Makers of solder paste stencil printers need a vision camera that rides on the printer's carriage, between stencil and circuit board. At each alignment mark it looks up and down, so that the printer can bring stencil and board into line. Later it inspects paste and apertures. Flat, shiny marks and sloping paste must both show. We need 1,500 a year.

The carriage clamp, the two target planes and both plugs exist already. Flux, paste and alcohol mist reach the outside, and operators wipe it every shift. A damaged window must be exchanged at the bench without disturbing the optics.

We are an instrument maker with turning, milling, printing, laser cutting and an assembly bench. Our suppliers offer every common casting, moulding, forming, sheet, finishing, circuit board and optical service.

| Item | Target or limit |
|---|---|
| Size without mating plugs | 185 mm long, 60 mm in the viewing direction, 52 mm from the clamp's floor |
| Mass | 450 g at most |
| Carriage clamp | dovetail 33 mm wide, 5.5 mm deep, 45° flanks, gripped over at least 75 mm |
| Target planes | 86 mm apart, centred on the dovetail; adjustable once for 80 to 92 mm |
| Clear field, each side | at least 3.5 × 5.5 mm |
| Sampling | 15 µm per pixel or finer |
| Apparent shift of a mark 0.5 mm off height | 10 µm at most |
| Both views on one line | within 0.2 mm, target to target, before calibration |
| Picture rate | 25 per second |
| Load | 30 N in the viewing direction: 5 g plus cable drag |
| Data and supply | IEEE 1394a, 6-way, 8 to 30 V; mean power 2.5 W at most |
| Trigger | 9-way D-sub, 4-40 posts, 24 V signals |
| Surroundings | 10 to 40 °C |

The designer's answer:

**Two views through one lens**

The targets are 86 mm apart and I may fill 60 mm of that. The hard demand is the one on height: a mark 0.5 mm too high or low may not seem to move by more than 10 µm. With an ordinary lens about 45 mm away, a mark 5 mm off the axis would shift by 0.5 × 5 / 45 = 56 µm. I therefore need a telecentric lens, which accepts only ray cones parallel to its axis. Such a lens is long. Mine measures about 70 mm from front glass to sensor, so it cannot point straight at a target inside 60 mm. The light has to turn and run along the body.

I see three ways to get two views. Two complete folded cameras side by side need two 26 mm sensor boards, 52 mm before walls. That just fits, but the two trains can drift apart. One camera with a swinging mirror gives each view the whole sensor, but a mirror that returns 0.1 mrad out moves the picture by 2 × 0.0001 × 43 mm = 8.6 µm, at every mark. I choose the third: two fixed prisms back to back, each filling half of one sensor. Nothing moves. The price is half the field, and a sideways shift of the sensor moves the two pictures in opposite senses. I keep the layout symmetrical about its centreline and leave the remainder to the printer's calibration.

**Field, stop and glass**

The sensor has 752 × 480 pixels of 6 µm, so it is 4.51 × 2.88 mm. A front lens of f = 45 and a rear lens of f = 20 give 20/45 = 0.44×. One pixel then covers 13.5 µm, and each view 5.1 × 6.5 mm.

The stop sits at the front lens's rear focus and is 1.6 mm wide. A wider one lets in more light but blurs marks that are off height. At 1.6 mm, a 0.5 mm height error blurs a point over 0.5 × 1.6 / 45 = 0.018 mm, little more than a pixel. Each ray cone is about 1.6 × 43 / 45 = 1.5 mm wide where the prisms meet, so the views blend there. With the 0.2 mm seam and the bevels, each is fully lit from about 1.1 mm outward. That leaves 4.0 mm of clear width.

At the front lens the field's corner lies 6.0 mm off the axis, and the cone adds 0.8 mm. A 15 mm achromat with 14 mm clear takes that. The prisms are 7 × 7 × 10 mm. All the glass and the S-mount rear lens are bought.

The barrel is turned, with the stop cut in the same piece, so nobody has to centre a loose disc. It lies in a 20 mm saddle with its shoulder against the saddle's face, under a clamp. The rear lens focuses in an M12 × 0.5 thread in the sensor bracket. Moving both planes 3 mm asks for 3 × (20/45)² = 0.6 mm of travel. There is 1.5 mm forward to the stop and 2.3 mm back to the lock ring.

**Holding the prisms square**

One milled mount carries both prisms on a 90° wedge, so a single cut piece fixes the angle between the views. Two dowels 25.6 mm apart place it. With 0.02 mm of play it can turn 0.02 / 25.6 = 0.8 mrad. Mirrors double that, and over 86 mm the line tilts by 0.13 mm.

**Light for shiny marks and for paste**

A flat, shiny mark needs light along the viewing axis. A thin splitter stands at 45° behind each opening, with LEDs and an opal plate above it in a bright hood. Half of the glow goes out to the target. The rest passes down into black flock. Sloping paste needs light from the side, which comes from LEDs behind a dished, frosted diffuser round the opening. All of it is blue, 465 nm: with one colour, the splitter's coating need only divide evenly at one wavelength.

The opening is 10.5 × 8 mm. At its back the rays need about 3.65 mm above and below the axis, and it passes 4. Left open, it would let dust and flux mist reach the splitter. A glass pane of 13 × 9.2 × 0.7 mm, anti-reflection coated, is therefore cemented behind it and overlaps it by at least 0.6 mm all round. The pane lies inside the ring light board's hole. It moves the focus by 0.2 mm, which the rear lens's thread takes up.

I considered bonding the windows into the body. Exchanging one would then put solvent and force next to the cemented glass. Instead each diffuser, its pane and its ring light sit in a moulded insert that slides down a groove, dry, onto a milled sill. The lid presses it down through a foam strip.

**A body that is mostly hollow**

Milling the housing from solid starts with about 0.9 kg of aluminium (16 × 5.2 × 4 cm × 2.7 g/cm³) for a camera of less than half that, and most of it becomes chips. Die casting wants a hard tool that 1,500 a year would be slow to repay. I choose investment casting in A356, stress relieved, with only the working faces milled. Side walls are 2.5 mm, the floor 4 mm over the mounting pad and 3 mm elsewhere, and the tail wall 6 mm because it takes the sockets' screws and posts. The seats for barrel, mount and bracket, and the mount's dowel holes, are cut in one set-up. Powder coat covers the outside, with working faces masked.

The dovetail could be cut on the casting. I make it a separate plate, milled from 6061 bar, so that its bare flanks and dowel holes share one zero and a worn one can be replaced. Four M2.5 screws and two dowels 74.6 mm apart hold it. If the whole 30 N acted at the tail, 110 mm from the plate's middle, the nearer dowel would carry 30 × 110 / 74.6 + 15 = 59 N, or 8 MPa in shear.

The other optical holders are milled or turned 6061, anodised black against stray light. The hood stays bright. The lid is laser-cut 1 mm sheet in a rebate. Inserts and diffusers, 3,000 of each a year, are injection moulded, without undercuts.

**Boards and wires**

There are five FR4 boards: main, sensor, axial light and two ring lights. The 1394 cable supplies everything; the 24 V trigger pairs pass through optocouplers and share no ground with the camera. A plug sits wherever sub-assemblies part. The lid carries no wire.

The ring lights are for flashes only; lit without a break, their LEDs would overheat. A timer circuit on the main board therefore holds them to 5 ms in every 40, even if the logic hangs.

**Order of assembly**

Dowels and dovetail plate go on first, then the main board and both sockets while the room above is free. The sensor bracket follows with its board and rear lens, then the loaded barrel and its clamp. The prism mount arrives with its glass already cemented, then the hood and axial lights. The inserts slide in last. I focus, lock the ring, centre the sensor in its wide board holes, add the seals and close the lid.

**Check against the brief**

- Size: met. 166.8 mm over the D-sub posts, 52.4 mm over the diffusers, 46.0 mm from clamp floor to lid screw heads.
- Mass: estimated at 395 g; to be weighed.
- Clamp: met, 33 × 5.5 mm with 45° flanks, 85.5 mm long. The plate has square ends and no stop. Whether the existing clamp has a lead-in and an end stop must be asked of the printer's maker; if not, the plate needs them.
- Plane spacing: met by travel, 0.6 mm needed each way and at least 1.5 mm there. One lens focuses both views alike and the wedge stands on the dovetail's centreline, so the planes stay centred.
- Clear field: met, 4.0 × 6.5 mm, and at least 3.8 × 6.2 mm at the ends of the focus range; the seam costs 1.1 mm.
- Sampling: met, 13.5 µm; refocusing by 0.6 mm makes it 13.5 × 20 / 19.4 = 13.9 µm at worst. That leaves 7% for errors in the two focal lengths together, so the order must limit them.
- Height error: to be tested. A stop 0.5 mm out of focus gives 5 × 0.5 / 45² × 0.5 mm = 0.6 µm, but the bought lens's true focus must be measured.
- One line: to be tested. Dowel play takes up to 0.14 of the 0.2 mm, with the planes 92 mm apart; prism errors add to it, and a sensor off centre adds 2 × 45 / 20 = 4.5 times its own error. It must therefore be centred on a gauge with both targets on one line, which also takes out the dowels' share.
- Picture rate: to be tested; the logic still has to be programmed.
- Load: met at the mounting. The worse dowel sees 8 MPa in shear, and even soft stainless steel bears over 100; a push at lid height also tips the camera and pulls 30 × 39 / 22 = 53 N on two M2.5 screws, of which each bears at least 3.4 mm² × 210 MPa = 714 N.
- Power: 1.2 W, plus 4 W for 5 ms twenty-five times a second, is 1.7 W; met by calculation. The 8 to 30 V range and the 24 V trigger signals are to be tested.
- Plugs: both sockets fit. With their centres 14.5 mm apart across the tail, two hoods 16 mm wide would overlap by 1.5 mm. The D-sub socket therefore sits toward its side wall, 20 mm from the other, and its cut-out still ends almost 2 mm short of the lid screw's thread. Both plugs exist already, and their hoods have yet to be measured: they clear each other if their widths add up to less than 40 mm. The data socket's short unscreened pairs need a signal test.
- Temperature, flux, alcohol and the wipe every shift: to be tested, the moulded inserts above all. The panes close the openings, through which mist would reach the splitters. The inserts' grooves and the lid's edge have no gasket, and need one if mist creeps in there.
- Shiny marks and paste: each has its own light, but that both show is to be tested on real boards and stencils.
- Window exchange: met. Lid off, lead untaped and unplugged, insert up.

Two weak spots remain. The panes stand square to the viewing axis and throw a little of the axial light back into the lens, so their glare has to be tested. The slanted splitters add a little astigmatism, which their 0.5 mm thickness keeps small, so sharpness must be checked with the real lenses.

design.py (build123d, millimetres) builds the pieces and their assembly, and ends with product, the parts list, where each made piece names the folder of its shop programs. Its other words: bodies: what moves as one, the first standing still; joins: how the copies of a body hold; after: joints that move first; cables: drawn only; order: each copy with the way it comes from, and how far; show: about six seconds of the product at work; stands: false if it is held, hung or bolted down; mounted: what a wall, door or bench holds; along: threaded on before the wire is fixed; part_of: the larger machine; yearly: how many are made in a year; spec: the ratings, loads, sizes and flows of such a product; harnesses: wires and cables with their ends, holds and runs, cut to length. Part 1 of 2:

FILE: design.py
"""Look-up, look-down alignment camera of a stencil printer. It lies on its mounting side; the two views run along y."""
from math import copysign, radians, tan

from build123d import *


# Housing: z = 0 is the face of the pad
LENGTH, WIDTH, HEIGHT = 160, 52, 39
NOSE_CORNER, TAIL_CORNER, CORNER_R = (4.5, 5), (6, 8.5), 16
PAD_H, EDGE_R, PAD_R = 1, 1.5, 1.5
PAD_TAIL, PAD_WAIST, PAD_WAIST_W = -23, (5.5, 56), 32.5
FLUTE_Y, FLUTE_R, FLUTE_DEPTH, FLUTE_TOP = 10.3, 13.5, 1, 27
WALL, NOSE_WALL, TAIL_WALL, FLOOR, CAST_R, ROOT_R = 2.5, 4, 6, 4, 1, 0.6
RIM, REBATE, LID_T, LID_PLAY, LID_R, LID_HOLE, LID_BREAK = 0.7, 0.9, 1, 0.25, 3.5, 2.9, 0.2
LID_SCREWS = [(x, s * y) for x, y in ((-76.8, 17), (-14.5, 22.8), (42, 20.2), (76.8, 20.2)) for s in (-1, 1)]
POST_W, LID_TAP = 6.4, 5.8
VIEW_X, AXIS_Z = 59.5, 20
NOTCH_W, NOTCH_Z, NOTCH_TAPER, NOTCH_R = 31.5, 6, 5, 4.5
LIP, GROOVE_W, GROOVE_T, GROOVE_R, SILL_L = 1.6, 32, 2, 0.5, 16  # the sill is milled and sets the window's height
BOSS_D, SEAT_Z, BOARD_Z, SEAT_TAP, BLIND_Z = 6.5, 11.5, 10.8, 5.3, 9.5
SADDLE_X, SADDLE_L, SADDLE_W, SADDLE_RIB, CLAMP_GAP, CLAMP_Y, CLAMP_TAP = 23, 12, 35, 3, 1, 14, 7.8
FIXTURE_HOLES, FIXTURE_DEPTH = [(SADDLE_X, -11.5), (-12, 0)], 4  # 3 H7, for the fixture that the bare casting is gauged on
DOWEL_D, DOWEL_FIT, UNDER_REAM = 3, 0.02, (0.2, 0.6)  # ISO 2338: so much tight in the housing, and free in what they locate
PITCH = {2: 0.4, 2.5: 0.45, 3: 0.5}
CLEAR = {1.8: 2, 2: 2.2, 2.5: 2.7, 3: 3.2}

# Dovetail plate: the printer maker's own 45 degree carriage dovetail
DOVE_X, DOVE_L, DOVE_W, DOVE_T, DOVE_LAND = 30.5, 85.5, 33, 5.5, 1
SLOT_X, SLOT_W, SLOT_DEPTH, RELIEF_L, RELIEF_DEPTH = 32.3, 4, 1.4, 44, 0.4
DOVE_HOLES = [(x, y) for x in (-37.3, 37.3) for y in (-10, 10)]
CBORE_D, CBORE_DEPTH, DOVE_TAP = 5, 3, 6.3
DOVE_PINS, DOVE_PIN_L, DOVE_PIN_ROOM = [(x, 0) for x, _ in DOVE_HOLES[::2]], 6, 0.3
DOVE_SCREWS, DOVE_DOWELS = [[(DOVE_X + x, y) for x, y in places] for places in (DOVE_HOLES, DOVE_PINS)]

# Window: z = 0 is the insert's face, y is up
FACE_Y, INSERT_PLAY, TONGUE_PLAY = 25.8, 0.25, 0.4
RIPPLE_R, RIPPLE_PITCH, RIPPLES, RIPPLE_DEPTH = 14.8, 1, 9, 0.3
DISC_D, DISC_PROUD, DISH_D, DISH_FLOOR_D, DISH_DEPTH, DISH_R = 25.5, 0.4, 24.3, 14, 4.8, 14
OPENING, OPENING_R, DISC_T = (10.5, 8), 1, 1.2
DISC_BACK_D, DISC_KEY = 15.2, (2, 1.9, 1)
PLATE_T, TONGUE_T, DISC_RIM, SEAL_T, SEAL_GAP = 1.6, 1.6, 2.4, 1.5, 1
COLLAR_D, COLLAR_BORE, DRAFT, GLUE = 27.4, 24, 1, 0.1
RING_SCREWS, RING_BOSS_D, RING_PILOT, RING_PILOT_DEPTH = [(-11, 14), (11, 14)], 4.2, 1.45, 4.3
RING_W, RING_TOP, RING_R, RING_HOLE, RING_HOLE_R, RING_T, RING_LEAD = 27.2, 17.5, 8, (13.6, 9.8), 2.5, 0.8, (0, 15.5)
PANE, PANE_R = (13, 9.2, 0.7), 2.2  # it closes the diffuser's opening from behind, inside the ring light board's hole
INSERT_T = DISH_DEPTH + DISC_T + GLUE - DISC_PROUD
SEAL_W = LIP + GROOVE_T - PLATE_T - (WIDTH / 2 - FACE_Y)

# Optical head: x = 0 on the viewing axis
SPLITTER, SPLITTER_Y, SPLITTER_DROP = (17, 13.5, 0.5), 13.7, 0.5  # its coated face crosses the viewing axis at 45 degrees
OPAL_X, OPAL_Y, OPAL_T, OPAL_STEP, OPAL_R = (-5, 8.2), (7, 18.8), 1, 2, 2.2  # its edge toward the tail shows in the opening
PRISM, PRISM_H, BEVEL, SEAM, GLASS_GAP = 7, 10, 0.2, 0.2, 0.4
FOOT, FOOT_R, FOOT_T = [(-15.5, 17.1), (10, 17.1), (15.5, 8.1)], 2.3, AXIS_Z - PRISM_H / 2 - SEAT_Z  # one side
FENCE_X, FENCE_T, FENCE_Y, BARREL_ROOM = -3, 1.5, 6.2, 0.6
RAMP_W, RAMP_Y, RAMP_H, TRAP, TRAP_AT = 4, 11.4, 6.2, (7, 8.5, 0.5), (0.75, 12.7)
MOUNT_HOLES, MOUNT_PINS, MOUNT_PIN_L = [(-12, -12.8), (-12, 12.8), (12, 0)], [(0, -12.8), (0, 12.8)], 10
NOSE_TIP, NOSE_W, NOSE_END = 1, 13.6, 8.5
HOOD_X, HOOD_W, HOOD_T, HOOD_R, HOOD_HOLES, HOOD_TAP = (OPAL_X[0], 11.5), 2 * OPAL_Y[1], 6.5, 1, [(4.5, -3.6), (4.5, 3.6)], 5.8
WELL, WELL_R, AXIAL_X, AXIAL_T = (7, 8), 1.6, (-7, 8), 1
HOOD_Z = AXIS_Z + PRISM_H / 2 + GLASS_GAP
RAMP_AXIS_Y = SPLITTER_Y - SPLITTER[2] * 2 ** 0.5  # where the splitter's back crosses the viewing axis

# Telecentric lens, 20 / 45 = 0.44 x, so that each view is 5.1 x 6.5 with its target 17 from the housing. Targets and stop lie at the
# front lens's two foci, so the rear lens works as if at infinity. z = 0 is the barrel's tail
TAIL_X, BARREL_L, JOURNAL_D, CELL_D, SHOULDER_D, SHOULDER_L, SKIRT_D, SKIRT_L = 0.8, 53, 20, 19, 22, 3, 15, 3
FRONT_D, FRONT_EDGE, FRONT_SAGS, FRONT_CLEAR, FRONT_THREAD = 15, 4.8, (0.4, 0.9), 14, 17
LENS_IN, LENS_PLAY, LEAD_IN, FINE, RETAINER_T, THREAD_L, RELIEF_W, RELIEF_OVER = 2.8, 0.06, 0.7, 0.5, 2.5, 3, 1, 0.1
BAFFLE_D, BAFFLE_Z, KEY_W, KEY_DEPTH = (8, 12), (20, 34), 1.5, 0.5
STOP_D, STOP_LAND, STOP_CONE = 1.6, 0.4, 20
REAR_X, REAR_THREAD, REAR_L, REAR_HEAD, REAR_GLASS, LOCK_RING = -12.2, 12, 14.5, (14, 4), (8, 0.5), (15, 2)  # S-mount, M12 x 0.5
CLAMP_L, CLAMP_H, CLAMP_EAR, CLAMP_BACK_W, CHANNEL = 11, 17, 9, 21.6, (10, 3)
FRONT_SEAT, JOURNAL_L = BARREL_L - LENS_IN - FRONT_EDGE, SADDLE_X + SADDLE_L / 2 - TAIL_X

# Sensor bracket: x = 0 is the face that takes the board, z = 0 the lens axis
SENSOR_X, BRACKET_L, BRACKET_W, BRACKET_FOOT_W, BRACKET_Y = -20.5, 14.5, 24, 37.4, 15.4
POCKET, POCKET_DEPTH, POCKET_R, SENSOR_Y, SENSOR_TAP = 14.4, 3, 1.6, 9.8, 5.1
BRACKET_H, BRACKET_HOLES = 2 * (AXIS_Z - SEAT_Z), [(BRACKET_L / 2, s * BRACKET_Y) for s in (-1, 1)]
BRACKET_SCREWS = [(SENSOR_X + x, y) for x, y in BRACKET_HOLES]
SENSOR_HOLES = [(-SENSOR_Y, 0), (SENSOR_Y, 0)]
SENSOR_BOARD, SENSOR_HOLE, BOARD_T, BOARD_R = (26, 29), 2.6, 1.6, 1  # the wide holes centre the sensor on the line between the views

# Main board, in the housing's x and y
MAIN_X, MAIN_W, MAIN_HOLE = (-71, -26), 45, CLEAR[3]
MAIN_SCREWS = [(x, y) for x in (-67, -30) for y in (-18.5, 18.5)]
PLUGS = {"sensor": (-30.6, 0), "lights": (-41, 18.5), "trigger": (-41, -18.5), "link": (-67.5, 1.5)}  # on the main board
SENSOR_PLUG, AXIAL_PLUG, RING_PLUG, LEAD_PITCH = (0, 9.5), (-3.3, 0), (-3.3, 8.3), 3.6  # on the small boards

# The plugs' nets, from pin 1 on
TRIGGER_BUS, LIGHT_BUS = "READY_N READY_P TRIG_N TRIG_P", "+5V +5V RING_A AXIAL_A AXIAL_B RING_B"
SENSOR_BUS = "+3V3 GND EXPOSE FV LV PIX9 PIX8 PIX7 PIX6 PIX5 PIX4 GND PIXCLK PIX3 MCLK PIX2 SDA SCL RESET GND"

# What holds the harnesses: a P-clip on the sensor bracket, a tie mount on the near wall, and tape on the axial light board's corners
CLIP_BORE, CLIP_T, CLIP_W, CLIP_REACH, CLIP_HOLE, CLIP_TAP = 2.8, 0.7, 6.4, 7, (10, 8.5), 5.3
TIE_MOUNT, TIE_BRIDGE, TIE_SLOT, TIE_AT = (9.5, 9.5, 1.2), (5, 4, 3.2), (3, 1.2), (-56, WALL - WIDTH / 2, 31.5)
TAPE_X, TAPE_Y = VIEW_X - 6, 16
TRIGGER_D, LIGHTS_D, RING_LEAD_D = 1.9, 2.9, 1.6  # the bundles that they hold
CLIP_SCREW, CLIP_R = (SENSOR_X + CLIP_HOLE[0], CLIP_HOLE[1], SEAT_Z + BRACKET_H), CLIP_BORE / 2 + CLIP_T

# Sockets, at the housing's y and z: D-sub size E, 9 ways, upright, with 4-40 posts (IEC 60807-3), and IEEE 1394a, 6 ways, with flared lips
DSUB_AT, DSUB_PITCH, POST_AF, POST_L = (8, 20.5), 25, 4.5, 6
LINK_AT, LIP_L, LIP_FLARE, SIDE_LIP_W, LONG_LIP = (-12, 25.8), 1.3, 0.4, 5, (-3.6, 5.4)
DSUB_SHELL, DSUB_FLANGE, FLANGE_R = (17.7, 9.2, 6), (30.8, 12.5, 0.8), 1
DSUB_BACK, DSUB_CUTOUT, DSUB_R, DSUB_PINS, POST_THREAD_L = (19.2, 10.7, 4.2), (20.8, 11.8), 2.5, (2.77, 2.84), 6
LINK_SHELL, LINK_MOUTH, LINK_CUTOUT, LINK_CUTOUT_R = (12.2, 7, 13), (11.3, 6.2, 8), (13.2, 8), 1.6
LINK_FLANGE, LINK_EARS, LINK_HOLE = (6, 20.5, 2.5), [(0, -7.5), (0, 7.5)], 2.9
UNC4, POST_TAP = (2.85, 0.635), 4
LINK_SCREWS = [(LINK_AT[0], LINK_AT[1] + z) for _, z in LINK_EARS]
DSUB_POSTS = [(DSUB_AT[0], DSUB_AT[1] + s * DSUB_PITCH / 2) for s in (-1, 1)]

MOUNT_SCREWS, MOUNT_DOWELS = [[(VIEW_X + x, y) for x, y in places] for places in (MOUNT_HOLES, MOUNT_PINS)]
SEATS = [(MOUNT_SCREWS + BRACKET_SCREWS, SEAT_Z), (MAIN_SCREWS, BOARD_Z)]
TIED_SEATS = [(DOVE_DOWELS[1], 0), *zip(BRACKET_SCREWS + MAIN_SCREWS, (-90, 90, -135, 135, -90, 90))]  # and the way to the wall
TWIN_BOSSES = [*zip(MOUNT_SCREWS, MOUNT_DOWELS), (FIXTURE_HOLES[1], DOVE_DOWELS[0])]
CLAMP_SCREWS = [(SADDLE_X, s * CLAMP_Y) for s in (-1, 1)]
SADDLE_Z, LID_Z = AXIS_Z - CLAMP_GAP / 2, HEIGHT - REBATE
UP, DOWN = (Align.CENTER, Align.CENTER, Align.MIN), (Align.CENTER, Align.CENTER, Align.MAX)
CUT = Mode.SUBTRACT


def tapped(d, depth):
    """A blind thread and its tap drill, down from z = 0."""
    with BuildPart() as hole:
        Cylinder(d / 2, depth, align=DOWN)
        Cylinder((d - PITCH[d]) / 2, depth + 1.6 * PITCH[d], align=DOWN)
    return hole.part


def reamed(d, depth):
    """A blind reamed hole and its drill, down from z = 0."""
    with BuildPart() as hole:
        Cylinder(d / 2, depth, align=DOWN)
        Cylinder((DOWEL_D - UNDER_REAM[0]) / 2, depth + UNDER_REAM[1], align=DOWN)
    return hole.part


def span(xs, width, r=0):
    """A rectangle from one x to the other, about y = 0."""
    with BuildSketch() as s, Locations((sum(xs) / 2, 0)):
        RectangleRounded(xs[1] - xs[0], width, r) if r else Rectangle(xs[1] - xs[0], width)
    return s.sketch


def turned(profile):
    """A solid of revolution about z, through (r, z) points."""
    with BuildPart() as p:
        with BuildSketch(Plane.XZ):
            Polygon(*profile, align=None)
        revolve(axis=Axis.Z)
    return p.part


def plate(outline, thickness, holes=(), d=0):
    """A flat piece with holes of diameter d."""
    with BuildPart() as p:
        with BuildSketch():
            add(outline)
            if holes:
                with Locations(*holes):
                    Circle(d / 2, mode=CUT)
        extrude(amount=thickness)
    return p.part


def plan(inset=0, r=1):
    """The housing's outline, with its four clipped corners."""
    x, y = LENGTH / 2, WIDTH / 2
    with BuildSketch() as s:
        with BuildLine():
            end = Line((x, 0), (x, y - NOSE_CORNER[1]))
            nose = RadiusArc(end @ 1, (x - NOSE_CORNER[0], y), -CORNER_R)
            side = Line(nose @ 1, (TAIL_CORNER[0] - x, y))
            tail = RadiusArc(side @ 1, (-x, y - TAIL_CORNER[1]), -CORNER_R)
            Line(tail @ 1, (-x, 0))
            mirror(about=Plane.XZ)
        make_face()
        if inset:
            offset(amount=-inset, kind=Kind.INTERSECTION)
        fillet([v for v in s.vertices() if abs(v.Y) > 1], r)
    return s.sketch


def notch(play=0, top=HEIGHT + 2):
    """The tapered U in each side wall, about the viewing axis."""
    half = lambda z: NOTCH_W / 2 - play + (z - HEIGHT) * tan(radians(NOTCH_TAPER))
    with BuildSketch() as s:
        Polygon(*[(side * half(z), z - AXIS_Z) for side, z in ((-1, NOTCH_Z), (1, NOTCH_Z), (1, top), (-1, top))], align=None)
        fillet(s.vertices().group_by(Axis.Y)[0], NOTCH_R)
    return s.sketch


def dee(length, width):
    """The D of a D-sub, with 10 degree flanks."""
    with BuildSketch() as s:
        Trapezoid(length + 0.4 * DSUB_R, width, 80, rotation=180)
        fillet(s.vertices(), DSUB_R)
    return s.sketch


def tail_openings():
    """The cut-outs for both sockets, in the housing's y and z."""
    with BuildSketch() as s:
        with Locations(DSUB_AT):
            add(dee(*DSUB_CUTOUT), rotation=90)
        with Locations(LINK_AT):
            RectangleRounded(*LINK_CUTOUT, LINK_CUTOUT_R)
    return s.sketch


def envelope(stock=0):
    """The housing's outside, solid: body, raised pad and two flutes."""
    with BuildPart() as p:
        with BuildSketch(Plane.XY.offset(PAD_H)):
            add(plan())
        extrude(amount=HEIGHT + stock - PAD_H)
        fillet(p.edges().group_by(Axis.Z)[0], EDGE_R)
        with BuildSketch(Plane.XY.offset(-stock)) as pad:
            add(span((PAD_TAIL, PAD_WAIST[0]), WIDTH + PAD_R / 2))
            add(span(PAD_WAIST, PAD_WAIST_W))
            add(span((PAD_WAIST[1], LENGTH), WIDTH + PAD_R / 2))
            fillet(pad.vertices(), PAD_R)
            add(plan(), mode=Mode.INTERSECT)
        extrude(amount=stock + PAD_H + EDGE_R)
        with Locations(*[(LENGTH / 2 + FLUTE_R - FLUTE_DEPTH, s * FLUTE_Y, FLUTE_TOP) for s in (-1, 1)]):
            Cylinder(FLUTE_R, HEIGHT, align=DOWN, mode=CUT)
            Sphere(FLUTE_R, mode=CUT)
    return p.part


def room(tied=()):
    """The inside's outline, less a post under each lid screw, and the bosses that are tied to a wall."""
    with BuildSketch() as s:
        add(span((TAIL_WALL - LENGTH / 2, LENGTH / 2 - NOSE_WALL), WIDTH - 2 * WALL))
        for (x, y), angle, width in [*((p, copysign(90, p[1]), POST_W) for p in LID_SCREWS), *((p, a, BOSS_D) for p, a in tied)]:
            with Locations(Location((x, y), angle) * Pos(width, 0)):
                SlotCenterToCenter(2 * width, width, mode=CUT)
        offset(amount=-CAST_R)
        offset(amount=CAST_R)
    return s.sketch


def casting(stock=0):
    """The housing before it is drilled, with stock on pad, rim, seats, sills and saddle."""
    with BuildSketch() as saddle, Locations((SADDLE_X, 0)):
        RectangleRounded(SADDLE_L, SADDLE_W, BOSS_D / 2)
        RectangleRounded(SADDLE_L - 2 * SADDLE_RIB, JOURNAL_D - 2 * SADDLE_RIB, CAST_R, mode=CUT)
    with BuildPart() as groove:
        Box(GROOVE_W, GROOVE_T, HEIGHT, align=UP)
        fillet(groove.edges(), GROOVE_R)
    with BuildPart() as well:
        with BuildSketch(Plane.XY.offset(FLOOR)):
            add(room(TIED_SEATS))
            add(saddle.sketch, mode=CUT)
            with Locations(*DOVE_SCREWS):
                Circle(BOSS_D / 2, mode=CUT)
            for (x0, y), (x1, _) in TWIN_BOSSES:
                with Locations(((x0 + x1) / 2, y)):
                    SlotCenterToCenter(x1 - x0, BOSS_D, mode=CUT)
        extrude(amount=BLIND_Z - FLOOR)
        fillet(well.edges().group_by(Axis.Z)[0], ROOT_R)
    with BuildPart() as p:
        add(envelope(stock))
        # The room, its bosses, and the saddle of the lens barrel
        add(well.part, mode=CUT)
        with BuildSketch(Plane.XY.offset(BLIND_Z)):
            add(room())
        extrude(amount=HEIGHT, mode=CUT)
        for places, z in SEATS:
            with Locations(*[(x, y, BLIND_Z) for x, y in places]):
                Cylinder(BOSS_D / 2, z + stock - BLIND_Z, align=UP)
        with BuildSketch(Plane.XY.offset(BLIND_Z)):
            add(saddle.sketch)
        extrude(amount=SADDLE_Z + stock - BLIND_Z)
        with Locations((SADDLE_X, 0, AXIS_Z + stock / 2)):
            Cylinder((JOURNAL_D - stock) / 2, SADDLE_L, rotation=(0, 90, 0), mode=CUT)
            Box(SADDLE_L, JOURNAL_D - stock, HEIGHT, align=UP, mode=CUT)
        for side in (-1, 1):
            with BuildSketch(Plane.XZ.offset(side * (WIDTH - WALL) / 2)), Locations((VIEW_X, AXIS_Z)):
                add(notch())
            extrude(amount=WALL / 2, both=True, mode=CUT)
            with Locations((VIEW_X, side * (WIDTH / 2 - LIP - GROOVE_T / 2), FLOOR)):
                add(groove.part, mode=CUT)
            with Locations((VIEW_X, side * (WIDTH - LIP) / 2, NOTCH_Z + stock)):
                Box(SILL_L, LIP, LIP, align=DOWN)
    return p.part


def make_housing():
    with BuildPart() as p:
        add(casting())
        with BuildSketch(Plane.XY.offset(LID_Z)):
            add(plan(RIM, LID_R))
        extrude(amount=REBATE, mode=CUT)
        for places, z, d, depth in ((LID_SCREWS, LID_Z, 2.5, LID_TAP), (CLAMP_SCREWS, SADDLE_Z, 3, CLAMP_TAP), *((*seat, 3, SEAT_TAP) for seat in SEATS)):
            with Locations(*[(x, y, z) for x, y in places]):
                add(tapped(d, depth), mode=CUT)
        with Locations(*[(x, y, BLIND_Z) for x, y in MOUNT_DOWELS]):
            add(reamed(DOWEL_D - DOWEL_FIT, MOUNT_PIN_L / 2), mode=CUT)
        for places, hole in ((DOVE_SCREWS, tapped(2.5, DOVE_TAP)), (FIXTURE_HOLES, reamed(DOWEL_D, FIXTURE_DEPTH)), (DOVE_DOWELS, reamed(DOWEL_D - DOWEL_FIT, DOVE_PIN_L / 2))):
            with Locations(*places):
                add(hole, rotation=(180, 0, 0), mode=CUT)
        with BuildSketch(Plane.YZ.offset(-LENGTH / 2)):
            add(tail_openings())
            with Locations(*DSUB_POSTS):
                Circle(3 / 2)
        extrude(amount=TAIL_WALL + 1, mode=CUT)
        with Locations(*[Location((-LENGTH / 2, y, z), (0, -90, 0)) for y, z in LINK_SCREWS]):
            CounterBoreHole(LINK_HOLE / 2, CBORE_D / 2, CBORE_DEPTH, TAIL_WALL + 1)
    return p.part


def make_lid():
    with BuildPart() as p:
        add(plate(plan(RIM + LID_PLAY, LID_R), LID_T, LID_SCREWS, LID_HOLE))
        chamfer(p.faces().sort_by(Axis.Z)[-1].outer_wire().edges(), LID_BREAK)
    return p.part


def make_dovetail_plate():
    with BuildPart() as p:
        Box(DOVE_L, DOVE_W, DOVE_T, align=UP)
        chamfer(p.edges().filter_by(Axis.X).group_by(Axis.Z)[-1], DOVE_T - DOVE_LAND)
        Box(RELIEF_L, DOVE_W, RELIEF_DEPTH, align=UP, mode=CUT)
        with GridLocations(2 * SLOT_X, 0, 2, 1):
            Box(SLOT_W, DOVE_W, SLOT_DEPTH, align=UP, mode=CUT)
        with Locations(*[Location((x, y, 0), (180, 0, 0)) for x, y in DOVE_HOLES]):
            CounterBoreHole(CLEAR[2.5] / 2, CBORE_D / 2, CBORE_DEPTH)
        with Locations(*[(x, y, DOVE_T) for x, y in DOVE_PINS]):
            add(reamed(DOWEL_D + DOWEL_FIT, DOVE_PIN_L / 2 + DOVE_PIN_ROOM), mode=CUT)
    return p.part


def disc_key(play=0):
    """The lug behind the diffuser's rim that sets its opening square, down from z = 0."""
    with BuildPart() as p:
        with BuildSketch():
            Rectangle(DISC_KEY[0] + 2 * play, DISC_D, align=(Align.CENTER, Align.MIN))
            Circle(DISC_D / 2 + play, mode=Mode.INTERSECT)
            Circle(DISC_D / 2 - DISC_KEY[1], mode=CUT)
        extrude(amount=-DISC_KEY[2] - play)
    return p.part


def make_window_insert():
    """It slides down the housing's groove, dry; the lid presses it on its sill through the seal."""
    top, back = LID_Z - SEAL_GAP, PLATE_T + TONGUE_T
    with BuildPart() as p:
        with BuildSketch():
            add(notch(INSERT_PLAY, LID_Z - INSERT_PLAY))
        extrude(amount=-PLATE_T)
        for r in (RIPPLE_R + k * RIPPLE_PITCH for k in range(RIPPLES)):
            add(turned([(r - RIPPLE_DEPTH, 0), (r, -RIPPLE_DEPTH), (r + RIPPLE_DEPTH, 0)]), mode=CUT)
        # Tongue, collar, the diffuser's seat and screw bosses
        with BuildSketch(Plane.XY.offset(-PLATE_T)), Locations((0, top - AXIS_Z)):
            Rectangle(GROOVE_W - 2 * TONGUE_PLAY, top - FLOOR - TONGUE_PLAY, align=(Align.CENTER, Align.MAX))
        extrude(amount=-TONGUE_T)
        with BuildSketch(Plane.XY.offset(-back)):
            Circle(COLLAR_D / 2)
            with Locations(*RING_SCREWS):
                Circle(RING_BOSS_D / 2)
        extrude(amount=INSERT_T - back, dir=(0, 0, -1), taper=DRAFT)
        seat, bore = DISC_RIM - DISC_PROUD, COLLAR_BORE / 2
        add(turned([(0, 0), (0, -INSERT_T), (bore + INSERT_T * tan(radians(DRAFT)), -INSERT_T), (bore, -seat),
                    (DISC_D / 2 + GLUE, -seat), (DISC_D / 2 + GLUE, 0)]), mode=CUT)
        with Locations((0, 0, -seat)):
            add(disc_key(GLUE), mode=CUT)
        with Locations(*[(x, y, -INSERT_T) for x, y in RING_SCREWS]):
            Cylinder(RING_PILOT / 2, RING_PILOT_DEPTH, align=UP, mode=CUT)
    return p.part


def make_window_seal():  # a foam strip on the insert's tongue, which the lid squeezes by a third
    return plate(Rectangle(GROOVE_W, SEAL_W), SEAL_T)


def make_diffuser():
    floor, back = (DISH_FLOOR_D / 2, -DISH_DEPTH), (DISC_BACK_D / 2, -DISH_DEPTH - DISC_T)
    lip, shoulder = (DISH_D / 2, 0), (COLLAR_BORE / 2 - GLUE, -DISC_RIM)
    with BuildPart() as p:
        with BuildSketch(Plane.XZ):
            with BuildLine():
                Polyline(lip, (DISC_D / 2, 0), (DISC_D / 2, -DISC_RIM), shoulder)
                RadiusArc(shoulder, back, DISH_R)
                Polyline(back, (0, back[1]), (0, floor[1]), floor)
                RadiusArc(floor, lip, -DISH_R)
            make_face()
        revolve(axis=Axis.Z)
        with BuildSketch():
            RectangleRounded(*OPENING, OPENING_R)
        extrude(amount=back[1], mode=CUT)
        with Locations((0, 0, -DISC_RIM)):
            add(disc_key())
    return p.part


def make_ring_light_board():
    """It lies close behind the diffuser, and keeps its own light from the splitter."""
    with BuildSketch() as s:
        with Locations((0, RING_TOP)):
            Rectangle(RING_W, RING_TOP + RING_W / 2, align=(Align.CENTER, Align.MAX))
        fillet(s.vertices().group_by(Axis.Y)[0], RING_R)
        fillet(s.vertices().group_by(Axis.Y)[-1], BOARD_R)
        RectangleRounded(*RING_HOLE, RING_HOLE_R, mode=CUT)
    return plate(s.sketch, RING_T, RING_SCREWS, CLEAR[1.8])


def nose():
    """The 90 degree wedge that both prisms' mirrors lie on, dry."""
    half = [*[(FENCE_X + (width - SEAM) / 2, width / 2) for width in (NOSE_TIP, NOSE_W)], (NOSE_END, NOSE_W / 2)]
    with BuildSketch() as s:
        Polygon(*[(x, -y) for x, y in half], *half[::-1], align=None)
    return s.sketch


def foot(notched=True):
    """The prism mount's outline, with a notch for the lens barrel."""
    with BuildSketch() as s:
        Polygon(*[(x, -y) for x, y in FOOT], *FOOT[::-1], align=None)
        if notched:
            add(span((FOOT[0][0], FENCE_X - FENCE_T), CELL_D + 2 * BARREL_ROOM), mode=CUT)
        fillet(s.vertices(), FOOT_R)
    return s.sketch


def fences():
    """The prisms' stops, below the light's path."""
    with BuildSketch() as s:
        add(span((-SPLITTER[0] / 2, FENCE_X), 2 * FOOT[0][1]))
        Rectangle(SPLITTER[0], 2 * FENCE_Y, mode=CUT)
    return s.sketch


def ramps():
    """Two posts for each splitter, one on either side of the light's path."""
    with BuildSketch() as s, GridLocations(SPLITTER[0] - RAMP_W, RAMP_Y + FOOT[0][1], 2, 2):
        Rectangle(RAMP_W, FOOT[0][1] - RAMP_Y)
    return s.sketch


def make_prism_mount():
    with BuildPart() as p:
        for outline, high in ((foot(), FOOT_T), (nose(), HOOD_Z - SEAT_Z), (fences() & foot(), FOOT_T + FENCE_T), (ramps(), FOOT_T + RAMP_H)):
            with BuildSketch():
                add(outline)
            extrude(amount=high)
        # The splitters' 45 degree seats
        for side in (-1, 1):
            split(bisect_by=Plane((0, side * RAMP_AXIS_Y, AXIS_Z - SEAT_Z), z_dir=(0, -side, -1)))
        for holes, d in ((MOUNT_HOLES, CLEAR[3]), (MOUNT_PINS, DOWEL_D + DOWEL_FIT)):
            with Locations(*holes):
                Hole(d / 2)
        with Locations(*[(x, y, HOOD_Z - SEAT_Z) for x, y in HOOD_HOLES]):
            add(tapped(2.5, HOOD_TAP), mode=CUT)
    return p.part


def make_light_trap():  # black flock, which swallows what passes down through the splitter
    return plate(Rectangle(*TRAP[:2]), TRAP[2])


def wells():
    """The light well over each splitter."""
    with BuildSketch() as s, GridLocations(0, 2 * SPLITTER_Y, 1, 2):
        RectangleRounded(*WELL, WELL_R)
    return s.sketch


def opal_steps():
    """A step under each well takes an opal plate; it is open toward the window and the tail."""
    with BuildSketch() as s, Locations((OPAL_X[0], 0)), GridLocations(0, HOOD_W + 2 * OPAL_R, 1, 2):
        RectangleRounded(2 * (OPAL_X[1] - OPAL_X[0] + GLUE), 2 * (OPAL_Y[1] - OPAL_Y[0] + GLUE + OPAL_R), OPAL_R)
    return s.sketch


def make_light_hood():  # left bright, so that its wells mix the light
    with BuildPart() as p:
        add(plate(span(HOOD_X, HOOD_W, HOOD_R), HOOD_T, HOOD_HOLES, CLEAR[2.5]))
        for outline, depth in ((wells(), HOOD_T), (opal_steps(), OPAL_STEP)):
            with BuildSketch():
                add(outline)
            extrude(amount=depth, mode=CUT)
    return p.part


def make_opal_plate():
    return plate(RectangleRounded(OPAL_X[1] - OPAL_X[0], OPAL_Y[1] - OPAL_Y[0], OPAL_R), OPAL_T)


def make_axial_light_board():
    return plate(span(AXIAL_X, HOOD_W, HOOD_R), AXIAL_T, HOOD_HOLES, CLEAR[2.5])


def make_lens_barrel():
    relief, bore, back = FRONT_THREAD / 2 + RELIEF_OVER, (FRONT_D + LENS_PLAY) / 2, BARREL_L - THREAD_L - RELIEF_W
    narrow, wide, stop = BAFFLE_D[0] / 2, BAFFLE_D[1] / 2, SKIRT_L + STOP_LAND
    with BuildPart() as p:
        Cylinder(CELL_D / 2, BARREL_L, align=UP)
        Cylinder(JOURNAL_D / 2, JOURNAL_L, align=UP)
        with Locations((0, 0, JOURNAL_L)):
            Cylinder(SHOULDER_D / 2, SHOULDER_L, align=UP)
        # From the tail: the skirt over the rear lens, the stop, two baffles, and the lens's seat, lead-in, relief and thread
        add(turned([(0, 0), (SKIRT_D / 2, 0), (SKIRT_D / 2, SKIRT_L), (STOP_D / 2, SKIRT_L), (STOP_D / 2, stop),
                    (narrow, stop + (narrow - STOP_D / 2) * tan(radians(STOP_CONE))), (narrow, BAFFLE_Z[0]), (wide, BAFFLE_Z[0]), (wide, BAFFLE_Z[1]),
                    (FRONT_CLEAR / 2, BAFFLE_Z[1]), (FRONT_CLEAR / 2, FRONT_SEAT), (bore, FRONT_SEAT), (bore, back - LEAD_IN), (bore + LEAD_IN, back),
                    (relief, back), (relief, back + RELIEF_W), (FRONT_THREAD / 2, back + RELIEF_W), (FRONT_THREAD / 2, BARREL_L), (0, BARREL_L)]), mode=CUT)
    return p.part


def make_front_ring():
    """A threaded ring that presses the lens on its shoulder, slotted for a key."""
    with BuildPart() as p:
        Cylinder(FRONT_THREAD / 2, RETAINER_T, align=UP)
        Hole(FRONT_CLEAR / 2)
        with Locations((0, 0, RETAINER_T)):
            Box(FRONT_THREAD, KEY_W, KEY_DEPTH, align=DOWN, mode=CUT)
    return p.part


def make_barrel_clamp():
    with BuildPart() as p:
        Box(CLAMP_L, SADDLE_W, CLAMP_EAR, align=UP)
        Box(CLAMP_L, CLAMP_BACK_W, CLAMP_H, align=UP)
        with GridLocations(0, 2 * CLAMP_Y, 1, 2):
            Hole(CLEAR[3] / 2)
        with Locations((0, 0, -CLAMP_GAP / 2)):
            Cylinder(JOURNAL_D / 2, CLAMP_L, rotation=(0, 90, 0), mode=CUT)
        # The lights' harness lies sunk in this channel, which the lid closes
        with Locations((0, 0, CLAMP_H)):
            Box(CLAMP_L, *CHANNEL, align=DOWN, mode=CUT)
    return p.part


def make_sensor_bracket():
    """Board and rear lens shut the sensor in; the lens is focused in the fine thread."""
    with BuildPart() as p:
        with BuildSketch(Plane.YZ):
            Rectangle(BRACKET_W, BRACKET_H)
            with Locations((0, (FOOT_T - BRACKET_H) / 2)):
                Rectangle(BRACKET_FOOT_W, FOOT_T)
            Circle(REAR_THREAD / 2, mode=CUT)
        extrude(amount=BRACKET_L)
        with BuildSketch(Plane.YZ):
            RectangleRounded(POCKET, POCKET, POCKET_R)
        extrude(amount=POCKET_DEPTH, mode=CUT)
        with Locations(*[(0, y, z) for y, z in SENSOR_HOLES]):
            add(tapped(2, SENSOR_TAP), rotation=(0, -90, 0), mode=CUT)
        with Locations(*BRACKET_HOLES):
            Hole(CLEAR[3] / 2)
        with Locations((*CLIP_HOLE, BRACKET_H / 2)):
            add(tapped(3, CLIP_TAP), mode=CUT)
    return p.part


def make_sensor_board():
    return plate(RectangleRounded(*SENSOR_BOARD, BOARD_R), BOARD_T, SENSOR_HOLES, SENSOR_HOLE)


def make_main_board():
    return plate(span(MAIN_X, MAIN_W, BOARD_R), BOARD_T, MAIN_SCREWS, MAIN_HOLE)


# Bought parts
def make_prism():
    with BuildSketch() as s:
        Polygon((0, 0), (PRISM, PRISM), (0, PRISM), align=None)
        chamfer([v for v in s.vertices() if abs(v.X - v.Y) < BEVEL], BEVEL)
    return plate(s.sketch, PRISM_H)


def make_front_lens():  # a cemented doublet, its crown toward the targets, as one body with flat lands
    r = FRONT_CLEAR / 2 - 0.3
    with BuildPart() as p:
        Cylinder(FRONT_D / 2, FRONT_EDGE, align=UP)
        for z, sag in ((0, -FRONT_SAGS[0]), (FRONT_EDGE, FRONT_SAGS[1])):
            with BuildSketch(Plane.XZ):
                with BuildLine():
                    crown = TangentArc((0, z + sag), (r, z), tangent=(1, 0))
                    Polyline(crown @ 1, (0, z), crown @ 0)
                make_face()
            revolve(axis=Axis.Z)
    return p.part


def make_rear_lens():  # a board camera's lens in its threaded mount with a knurled head, as one body
    with BuildPart() as p:
        Cylinder(REAR_THREAD / 2, REAR_L, align=UP)
        with Locations((0, 0, REAR_L)):
            Cylinder(REAR_HEAD[0] / 2, REAR_HEAD[1], align=DOWN)
            Cylinder(REAR_GLASS[0] / 2, REAR_GLASS[1], align=DOWN, mode=CUT)
    return p.part


def make_dsub():
    pins = [((k - 4) * DSUB_PINS[0] / 2, DSUB_PINS[1] * (0.5 - k % 2)) for k in range(9)]
    flange = plate(RectangleRounded(*DSUB_FLANGE[:2], FLANGE_R), DSUB_FLANGE[2], [(s * DSUB_PITCH / 2, 0) for s in (-1, 1)], CLEAR[3])
    with BuildPart() as p:
        add(flange)
        with BuildSketch(Plane.XY.offset(DSUB_FLANGE[2])):
            add(dee(*DSUB_SHELL[:2]))
            offset(amount=-0.4, mode=CUT)
        extrude(amount=DSUB_SHELL[2])
        extrude(dee(*DSUB_BACK[:2]), -DSUB_BACK[2])
        with Locations(*pins):
            Cylinder(0.5, DSUB_SHELL[2], align=UP)
            Cylinder(0.8, 2 * DSUB_BACK[2], align=DOWN)
    return p.part


def make_post():
    with BuildPart() as p:
        with BuildSketch():
            RegularPolygon(POST_AF / 2, 6, major_radius=False)
        extrude(amount=POST_L)
        Cylinder(3 / 2, POST_THREAD_L, align=DOWN)
        with Locations((0, 0, POST_L)):
            Hole(UNC4[0] / 2, POST_TAP)
    return p.part


def make_link_socket():
    """Its flange is screwed to a bare patch inside the wall: it takes the cable's pull and earths the screen. Three flared lips lead the plug in."""
    lip = lambda k, side: [(side * (size[k] / 2 + flare), z) for size, flare, z in
                           ((LINK_MOUTH, 0, 0), (LINK_SHELL, 0, 0), (LINK_SHELL, LIP_FLARE, LIP_L), (LINK_MOUTH, LIP_FLARE, LIP_L))][::side]
    with BuildPart() as p:
        with BuildSketch(Plane.XY.offset(-TAIL_WALL)):
            RectangleRounded(*LINK_FLANGE[:2], FLANGE_R)
            with Locations(*LINK_EARS):
                Circle(2.5 / 2, mode=CUT)
        extrude(amount=-LINK_FLANGE[2])
        with BuildSketch():
            RectangleRounded(*LINK_SHELL[:2], 0.8)
        extrude(amount=-LINK_SHELL[2])
        with BuildSketch() as mouth:
            Rectangle(*LINK_MOUTH[:2])
            chamfer(mouth.vertices().group_by(Axis.X)[0], 2)
            Rectangle(7, 1.6, mode=CUT)
        extrude(amount=-LINK_MOUTH[2], mode=CUT)
        with BuildSketch(Plane.XZ):
            Polygon(*lip(0, 1), align=None)
        extrude(amount=SIDE_LIP_W / 2, both=True)
        with BuildSketch(Plane.YZ.offset(LONG_LIP[0])):
            for side in (-1, 1):
                Polygon(*lip(1, side), align=None)
        extrude(amount=LONG_LIP[1] - LONG_LIP[0])
    return p.part


def make_cable_clip():
    """A P-clip as its screw closes it: the screw stands at the origin, and the loop lies along x."""
    with BuildPart() as p:
        with BuildSketch(Plane.YZ):
            Rectangle(CLIP_REACH, 2 * CLIP_T, align=(Align.MIN, Align.MIN))
            with Locations((CLIP_REACH, CLIP_R)):
                Circle(CLIP_R)
                Circle(CLIP_BORE / 2, mode=CUT)
        extrude(amount=CLIP_W / 2, both=True)
        Cylinder(CLIP_W / 2, 2 * CLIP_T, align=UP)
        Hole(CLEAR[3] / 2)
    return p.part


def make_tie_mount():
    """The bundle lies on its bridge, along x, and the tie passes under it."""
    with BuildPart() as p:
        Box(*TIE_MOUNT, align=UP)
        Box(*TIE_BRIDGE, align=UP)
        with Locations((0, 0, TIE_MOUNT[2])):
            Box(TIE_SLOT[0], TIE_BRIDGE[1], TIE_SLOT[1], align=UP, mode=CUT)
    return p.part


def hexagon(key):
    return RegularPolygon(key / 2, 6, major_radius=False)


def cross(d):
    return Rectangle(d, d / 4) + Rectangle(d / 4, d)


def six_lobes(d):
    return Circle(d / 2) - PolarLocations(0.54 * d, 6) * Circle(0.18 * d)


def make_screw(d, length, head, high, crown, socket):
    """A cap screw (crown as wide as the head) or a domed one; socket is the outline of its drive."""
    with BuildPart() as p:
        with BuildSketch(Plane.XZ):
            with BuildLine():
                shank = Polyline((crown / 2, high), (0, high), (0, -length), (d / 2, -length), (d / 2, 0), (head / 2, 0), (head / 2, high / 5))
                RadiusArc(shank @ 1, shank @ 0, -0.6 * head) if crown < head else Line(shank @ 1, shank @ 0)
            make_face()
        revolve(axis=Axis.Z)
        with BuildSketch(Plane.XY.offset(high)):
            add(socket)
        extrude(amount=-0.6 * high, mode=CUT)
    return p.part


def above(x, y, z):
    """A point of the housing, in the product's frame."""
    return [x, y, z + DOVE_T]


def names(piece, count):
    return [f"{piece}-{k + 1}" for k in range(count)]

if __name__ == "__main__":
    at = lambda x, y, z: Pos(*above(x, y, z))
    heads = [at(VIEW_X, 0, 0) * Rot(0, 0, a) for a in (0, 180)]
    windows = [h * Pos(0, -FACE_Y, AXIS_Z) * Rot(90, 0, 0) for h in heads]
    optics = at(TAIL_X, 0, AXIS_Z) * Plane.YZ.location
    sensor = at(SENSOR_X, 0, AXIS_Z) * Plane.YZ.location * Pos(0, 0, -BOARD_T)
    tail = lambda y, z, out=0: at(-LENGTH / 2 - out, y, z) * Rot(0, 0, -90) * Rot(90, 0, 0)
    flip, upright = Rot(180, 0, 0), Rot(0, 0, -90)
    insert, diffuser, ring, prism, opal = make_window_insert(), make_diffuser(), make_ring_light_board(), make_prism(), make_opal_plate()
    splitter, trap, seal, post = Box(*SPLITTER, align=DOWN), make_light_trap(), make_window_seal(), make_post()
    pane = plate(RectangleRounded(*PANE[:2], PANE_R), PANE[2])
    dove_pin, mount_pin = [Cylinder(DOWEL_D / 2, length, align=UP) for length in (DOVE_PIN_L, MOUNT_PIN_L)]
    lid_screw, ring_screw = make_screw(2.5, 6, 4.7, 1.4, 2.5, six_lobes(2.4)), make_screw(1.8, 4.5, 3.4, 1.5, 2.3, cross(1.8))
    m2x6, m25x6, m25x8, m25x12 = make_screw(2, 6, 3.8, 2, 3.8, hexagon(1.5)), *[make_screw(2.5, n, 4.5, 2.5, 4.5, hexagon(2)) for n in (6, 8, 12)]
    m3x6, m3x8, m3x16 = [make_screw(3, n, 5.5, 3, 5.5, hexagon(2.5)) for n in (6, 8, 16)]
    assembly = Compound(children=[
        at(0, 0, 0) * make_housing(),  # Housing-1
        at(0, 0, LID_Z) * make_lid(),  # Lid-1
        *[at(x, y, LID_Z + LID_T) * lid_screw for x, y in LID_SCREWS],  # Lid screw
        Pos(DOVE_X, 0, 0) * make_dovetail_plate(),  # Dovetail plate-1
        *[Pos(x, y, CBORE_DEPTH) * flip * m25x8 for x, y in DOVE_SCREWS],  # Dovetail screw
        *[at(x, y, -DOVE_PIN_L / 2) * dove_pin for x, y in DOVE_DOWELS],  # Dovetail dowel
        *[w * insert for w in windows],  # Window insert
        *[h * Pos(0, PLATE_T + SEAL_W / 2 - FACE_Y, LID_Z - SEAL_GAP) * seal for h in heads],  # Window seal
        *[w * Pos(0, 0, DISC_PROUD) * diffuser for w in windows],  # Diffuser
        *[w * Pos(0, 0, GLUE - INSERT_T - PANE[2]) * pane for w in windows],  # Window pane
        *[w * Pos(0, 0, -INSERT_T - RING_T) * ring for w in windows],  # Ring light board
        *[w * Pos(x, y, -INSERT_T - RING_T) * flip * ring_screw for w in windows for x, y in RING_SCREWS],  # Ring light screw
        at(VIEW_X, 0, SEAT_Z) * make_prism_mount(),  # Prism mount-1
        *[at(x, y, BLIND_Z - MOUNT_PIN_L / 2) * mount_pin for x, y in MOUNT_DOWELS],  # Mount dowel
        *[at(VIEW_X + FENCE_X, 0, AXIS_Z) * Rot(a, 0, 0) * Pos(0, SEAM / 2, -PRISM_H / 2) * prism for a in (180, 0)],  # Prism
        *[at(VIEW_X + TRAP_AT[0], s * TRAP_AT[1], SEAT_Z + FOOT_T) * trap for s in (-1, 1)],  # Light trap
        *[h * Pos(0, -SPLITTER_Y, AXIS_Z) * Rot(45, 0, 0) * Pos(0, -SPLITTER_DROP, 0) * splitter for h in heads],  # Splitter plate
        at(VIEW_X, 0, HOOD_Z) * make_light_hood(),  # Light hood-1
        *[at(VIEW_X + sum(OPAL_X) / 2, s * sum(OPAL_Y) / 2, HOOD_Z + OPAL_STEP - OPAL_T) * opal for s in (-1, 1)],  # Opal plate
        at(VIEW_X, 0, HOOD_Z + HOOD_T) * make_axial_light_board(),  # Axial light board-1
        *[at(VIEW_X + x, y, HOOD_Z + HOOD_T + AXIAL_T) * m25x12 for x, y in HOOD_HOLES],  # Hood screw
        *[at(x, y, SEAT_Z + FOOT_T) * m3x8 for x, y in MOUNT_SCREWS],  # Mount screw
        optics * make_lens_barrel(),  # Lens barrel-1
        optics * Pos(0, 0, FRONT_SEAT) * make_front_lens(),  # Front lens-1
        optics * Pos(0, 0, BARREL_L - LENS_IN) * make_front_ring(),  # Front ring-1
        optics * Pos(0, 0, REAR_X - TAIL_X) * make_rear_lens(),  # Rear lens-1
        optics * Pos(0, 0, SENSOR_X + BRACKET_L - TAIL_X) * plate(Circle(LOCK_RING[0] / 2), LOCK_RING[1], [(0, 0)], REAR_THREAD),  # Focus lock ring-1
        at(SADDLE_X, 0, SADDLE_Z + CLAMP_GAP) * make_barrel_clamp(),  # Barrel clamp-1
        *[at(x, y, SADDLE_Z + CLAMP_GAP + CLAMP_EAR) * m3x16 for x, y in CLAMP_SCREWS],  # Clamp screw
        at(SENSOR_X, 0, AXIS_Z) * make_sensor_bracket(),  # Sensor bracket-1
        *[at(x, y, SEAT_Z + FOOT_T) * m3x8 for x, y in BRACKET_SCREWS],  # Bracket screw
        sensor * make_sensor_board(),  # Sensor board-1
        *[sensor * Pos(x, y, 0) * flip * m2x6 for x, y in SENSOR_HOLES],  # Sensor screw
        at(0, 0, BOARD_Z) * make_main_board(),  # Main board-1
        *[at(x, y, BOARD_Z + BOARD_T) * m3x6 for x, y in MAIN_SCREWS],  # Board screw
        tail(*LINK_AT) * make_link_socket(),  # Link socket-1
        *[tail(y, z, -CBORE_DEPTH) * m25x6 for y, z in LINK_SCREWS],  # Socket screw
        tail(*DSUB_AT) * upright * make_dsub(),  # Trigger connector-1
        *[tail(y, z, DSUB_FLANGE[2]) * upright * post for y, z in DSUB_POSTS],  # Jack post
        at(*CLIP_SCREW) * make_cable_clip(),  # Cable clip-1
        at(*CLIP_SCREW) * Pos(0, 0, 2 * CLIP_T) * m3x6,  # Clip screw-1
        at(*TIE_AT) * Rot(-90, 0, 0) * make_tie_mount(),  # Tie mount-1
    ])


def made(material, finish, *pieces, **more):
    return {name: {"folder": name.lower().replace(" ", "_"), "material": material, "finish": finish, **more} for name in pieces}


def put(copies, way=(0, 0, 1), travel=45):
    return {"put": [copies] if isinstance(copies, str) else copies, "from": way, "travel": travel}


def thread(male, d, pitch, z0, z1, at=(0, 0)):
    return {"male": male, "d": d, "pitch": pitch, "from": [*at, z0], "to": [*at, z1]}


def header(board, ref, **more):
    return {"board": board, "ref": ref, **more}


def wires(bus, end, awg=28, pins=None):
    """A wire for each net of a board's plug, to the like pin of the other end, or to the listed one."""
    rows = []
    for k, net in enumerate(bus.split()):
        colour, amps = NETS.get(net.split(">")[0], SIGNAL)
        rows.append([net, f"plug.{k + 1}", f"{end}.{pins[k] if pins else k + 1}", f"AWG{awg} {colour}", amps])
    return rows


ALLOY, BLACK, BLUE, GLASS = "aluminium 6061-T6", "black anodised aluminium", "#4228e0 plastic", {"material": "glass", "finish": "clear"}
FORE, AFT, ACROSS, FALL = [1, 0, 0], [-1, 0, 0], [0, 1, 0], [0, 0, -1]

# Each net's colour, and the amps in its wire during a flash of all lights
SIGNAL = ("grey", 0.01)
NETS = {"+3V3": ("red", 0.1), "GND": ("black", 0.04), "PIXCLK": ("white", 0.01), "MCLK": ("white", 0.01),
        "+5V": ("red", 0.34), "RING_A": ("yellow", 0.27), "RING_B": ("violet", 0.27), "AXIAL_A": ("green", 0.07), "AXIAL_B": ("blue", 0.07),
        "READY_N": ("brown", 0.02), "READY_P": ("yellow", 0.02), "TRIG_N": ("blue", 0.01), "TRIG_P": ("white", 0.01)}
CUPS = {str(pin): above(2 * DSUB_BACK[2] - LENGTH / 2, DSUB_AT[0] + (k % 2 - 0.5) * DSUB_PINS[1], DSUB_AT[1] + (4 - k) * DSUB_PINS[0] / 2)
        for k, pin in enumerate((1, 6, 2, 7))}  # the D-sub's four upper solder cups, from the top

# Where the fitter leads each harness
LINK_WAY = [above(-60, -12, 26), above(-54, -5.5, 25), above(-60, 1, 24)]
TRIGGER_WAY = [above(-68, DSUB_AT[0], 27), above(-68, -3, 32), above(-68, -13, 32.5), above(-63, -19, 31.5)]
SENSOR_LOOP, LIGHTS_SAG, RING_LOOP = above(-40, 0, 28), above(41, 0, 33), (45, 12, 34)
AXIAL_TOP, CHANNEL_Z = HOOD_Z + HOOD_T + AXIAL_T, SADDLE_Z + CLAMP_GAP + CLAMP_H - CHANNEL[1]

SCREWS = {"Lid screw": "ISO7380 M2.5x6", "Dovetail screw": "ISO4762 M2.5x8", "Ring light screw": "TAPPING 1.8x4.5",
          "Hood screw": "ISO4762 M2.5x12", "Mount screw": "ISO4762 M3x8", "Clamp screw": "ISO4762 M3x16",
          "Bracket screw": "ISO4762 M3x8", "Sensor screw": "ISO4762 M2x6", "Board screw": "ISO4762 M3x6", "Socket screw": "ISO4762 M2.5x6",
          "Clip screw": "ISO4762 M3x6"}

product = {
    "name": "Stencil printer vision camera",
    "yearly": 1500,
    "part_of": "solder paste stencil printer",
    "stands": False,
    "mounted": ["Dovetail plate-1"],
    "pieces": {
        **made("aluminium A356", "#404042 paint", "Housing"),  # textured powder; pad, seats, sockets' faces and threads stay bare
        **made("aluminium 5052-H32", "#3a8055 anodised aluminium", "Lid"),
        **made(ALLOY, "aluminium", "Dovetail plate"),
        **made("PC-ABS", "#343434 plastic", "Window insert"),
        **made("foam", "black foam", "Window seal"),  # closed-cell EPDM, self-adhesive
        **made("copolyester", "#c4b4e8 plastic", "Diffuser"),  # bears the alcohol it is wiped with; frosted and translucent
        **made("acrylic", BLUE, "Opal plate"),  # blue opal sheet: it passes the LEDs' light and swallows the room's
        **made("felt", "black felt", "Light trap"),  # self-adhesive flock
        **made(ALLOY, "#e6e4ec anodised aluminium", "Light hood"),
        **made(ALLOY, BLACK, "Prism mount", "Barrel clamp"),
        **made(ALLOY, BLACK, "Sensor bracket", threads=[{"male": False, "d": REAR_THREAD, "pitch": FINE, "from": [POCKET_DEPTH, 0, 0], "to": [BRACKET_L, 0, 0]}]),
        **made(ALLOY, BLACK, "Lens barrel", threads=[thread(False, FRONT_THREAD, FINE, BARREL_L, BARREL_L - THREAD_L)]),
        **made(ALLOY, BLACK, "Front ring", threads=[thread(True, FRONT_THREAD, FINE, 0, RETAINER_T)]),
        **made("FR4", "white plastic", "Axial light board"),
        **made("FR4", "black plastic", "Ring light board", "Sensor board"),
        **made("FR4", "green plastic", "Main board"),
        "Prism": {"bought": "right-angle prism 7 x 7 x 10, N-BK7, hypotenuse aluminised, legs anti-reflection coated", **GLASS, "grams": 0.6},
        "Splitter plate": {"bought": "plate beam splitter 17 x 13.5 x 0.5, 50:50 at 465 nm and 45 degrees, back anti-reflection coated", **GLASS, "grams": 0.3,
                           "finish": BLUE},  # polished glass whose coating mirrors blue
        "Window pane": {"bought": "glass pane 13 x 9.2 x 0.7, corners R2.2, both faces anti-reflection coated for 465 nm", **GLASS, "grams": 0.2},
        "Front lens": {"bought": "achromatic lens 15 mm, f = 45", **GLASS, "grams": 3},
        "Rear lens": {"bought": "S-mount lens M12 x 0.5, f = 20, F2.8, flat field for 1/2 inch sensors", "finish": BLACK, "grams": 4,
                      "threads": [thread(True, REAR_THREAD, FINE, 0, REAR_L - REAR_HEAD[1])]},
        "Focus lock ring": {"bought": "S-mount lock ring M12 x 0.5, knurled", "material": ALLOY, "finish": BLACK, "grams": 0.4,
                            "threads": [thread(False, REAR_THREAD, FINE, 0, LOCK_RING[1])]},
        "Link socket": {"bought": "IEEE 1394a panel socket, 6 ways, with tapped flange and 40 mm leads to a JST SH plug, 40 V 1.5 A", "finish": "nickel", "grams": 6,
                        "threads": [thread(False, 2.5, PITCH[2.5], -TAIL_WALL, -TAIL_WALL - LINK_FLANGE[2], ear) for ear in LINK_EARS]},
        "Trigger connector": {"bought": "D-sub connector DE-9 male, solder cups", "finish": "nickel", "grams": 6},
        "Jack post": {"bought": "D-sub jack post 4-40 UNC x 6, M3 stud", "material": "brass C360", "finish": "nickel", "grams": 1,
                      "threads": [thread(True, 3, PITCH[3], 0, -POST_THREAD_L), thread(False, *UNC4, POST_L, POST_L - POST_TAP)]},
        "Cable clip": {"bought": "nylon P-clip for a 3 mm bundle, 6.4 wide, M3 hole", "material": "PA6", "finish": "black plastic", "grams": 0.2},
        "Tie mount": {"bought": "cable tie mount 9.5 x 9.5, for 2.5 mm ties", "material": "PA6", "finish": "black plastic", "grams": 0.2},
        "Dovetail dowel": {"bought": f"ISO2338 {DOWEL_D}x{DOVE_PIN_L}", "finish": "stainless steel"},
        "Mount dowel": {"bought": f"ISO2338 {DOWEL_D}x{MOUNT_PIN_L}", "finish": "stainless steel"},
        # The lid's screws have T8 sockets. Machine screws go in with threadlocker; lens rings and sensor board get a drop of lacquer once set
        **{name: {"bought": size, "finish": "stainless steel"} for name, size in SCREWS.items()},
    },
    "bodies": {"camera": ["Housing-1"]},
    "joins": [
        # UV-curing optical cement for glass and plastics; seals and traps are self-adhesive
        *[[f"{a}-{k}", f"Window insert-{k}", "glue"] for k in (1, 2) for a in ("Diffuser", "Window seal")],
        *[[f"Window pane-{k}", f"Diffuser-{k}", "glue"] for k in (1, 2)],
        *[[f"{a}-{k}", "Prism mount-1", "glue"] for k in (1, 2) for a in ("Prism", "Splitter plate", "Light trap")],
        *[[f"Opal plate-{k}", "Light hood-1", "glue"] for k in (1, 2)],
        *[[f"{pin}-{k}", "Housing-1", "press"] for k in (1, 2) for pin in ("Dovetail dowel", "Mount dowel")],
        ["Lens barrel-1", "Barrel clamp-1", "clamp"],  # with its shoulder against the saddle; 0.6 Nm on the screws
        ["Tie mount-1", "Housing-1", "glue"],  # two-part epoxy
    ],
    "harnesses": [  # stranded UL 1571 wire, crimped into JST SH plugs; the tape is polyimide
        # The socket's own leads, in IEEE 1394's pins and colours, and a seventh from its shell; 0.7 A at 8 V. They loop low, away from the D-sub's cups
        {"name": "Link", "after": "Link socket-1",
         "ends": {"socket": {"on": "Link socket-1", "by": "lead", "at": above(LINK_SHELL[2] - LENGTH / 2, *LINK_AT), "out": FORE, "row": ACROSS, "pitch": 1},
                  "plug": header("Main board-1", "J1", after="Socket screw-2")},
         "runs": [{"via": ["socket", 37, *LINK_WAY, "plug"], "dressed": True}],
         "wires": [["VP", "socket.1", "plug.7", "AWG28 white", 0.7], ["GND", "socket.2", "plug.6", "AWG28 black", 0.7], ["SCREEN", "socket.7", "plug.1", "AWG28 grey", 0]],
         "cables": [{"kind": "2xAWG30 twisted pair", "d": 1.4, "from": "socket", "to": "plug", "cores": pair} for pair in (
             [["TPB_N", "3", "5", "red", 0.01], ["TPB_P", "4", "4", "green", 0.01]], [["TPA_N", "5", "3", "orange", 0.01], ["TPA_P", "6", "2", "blue", 0.01]])]},
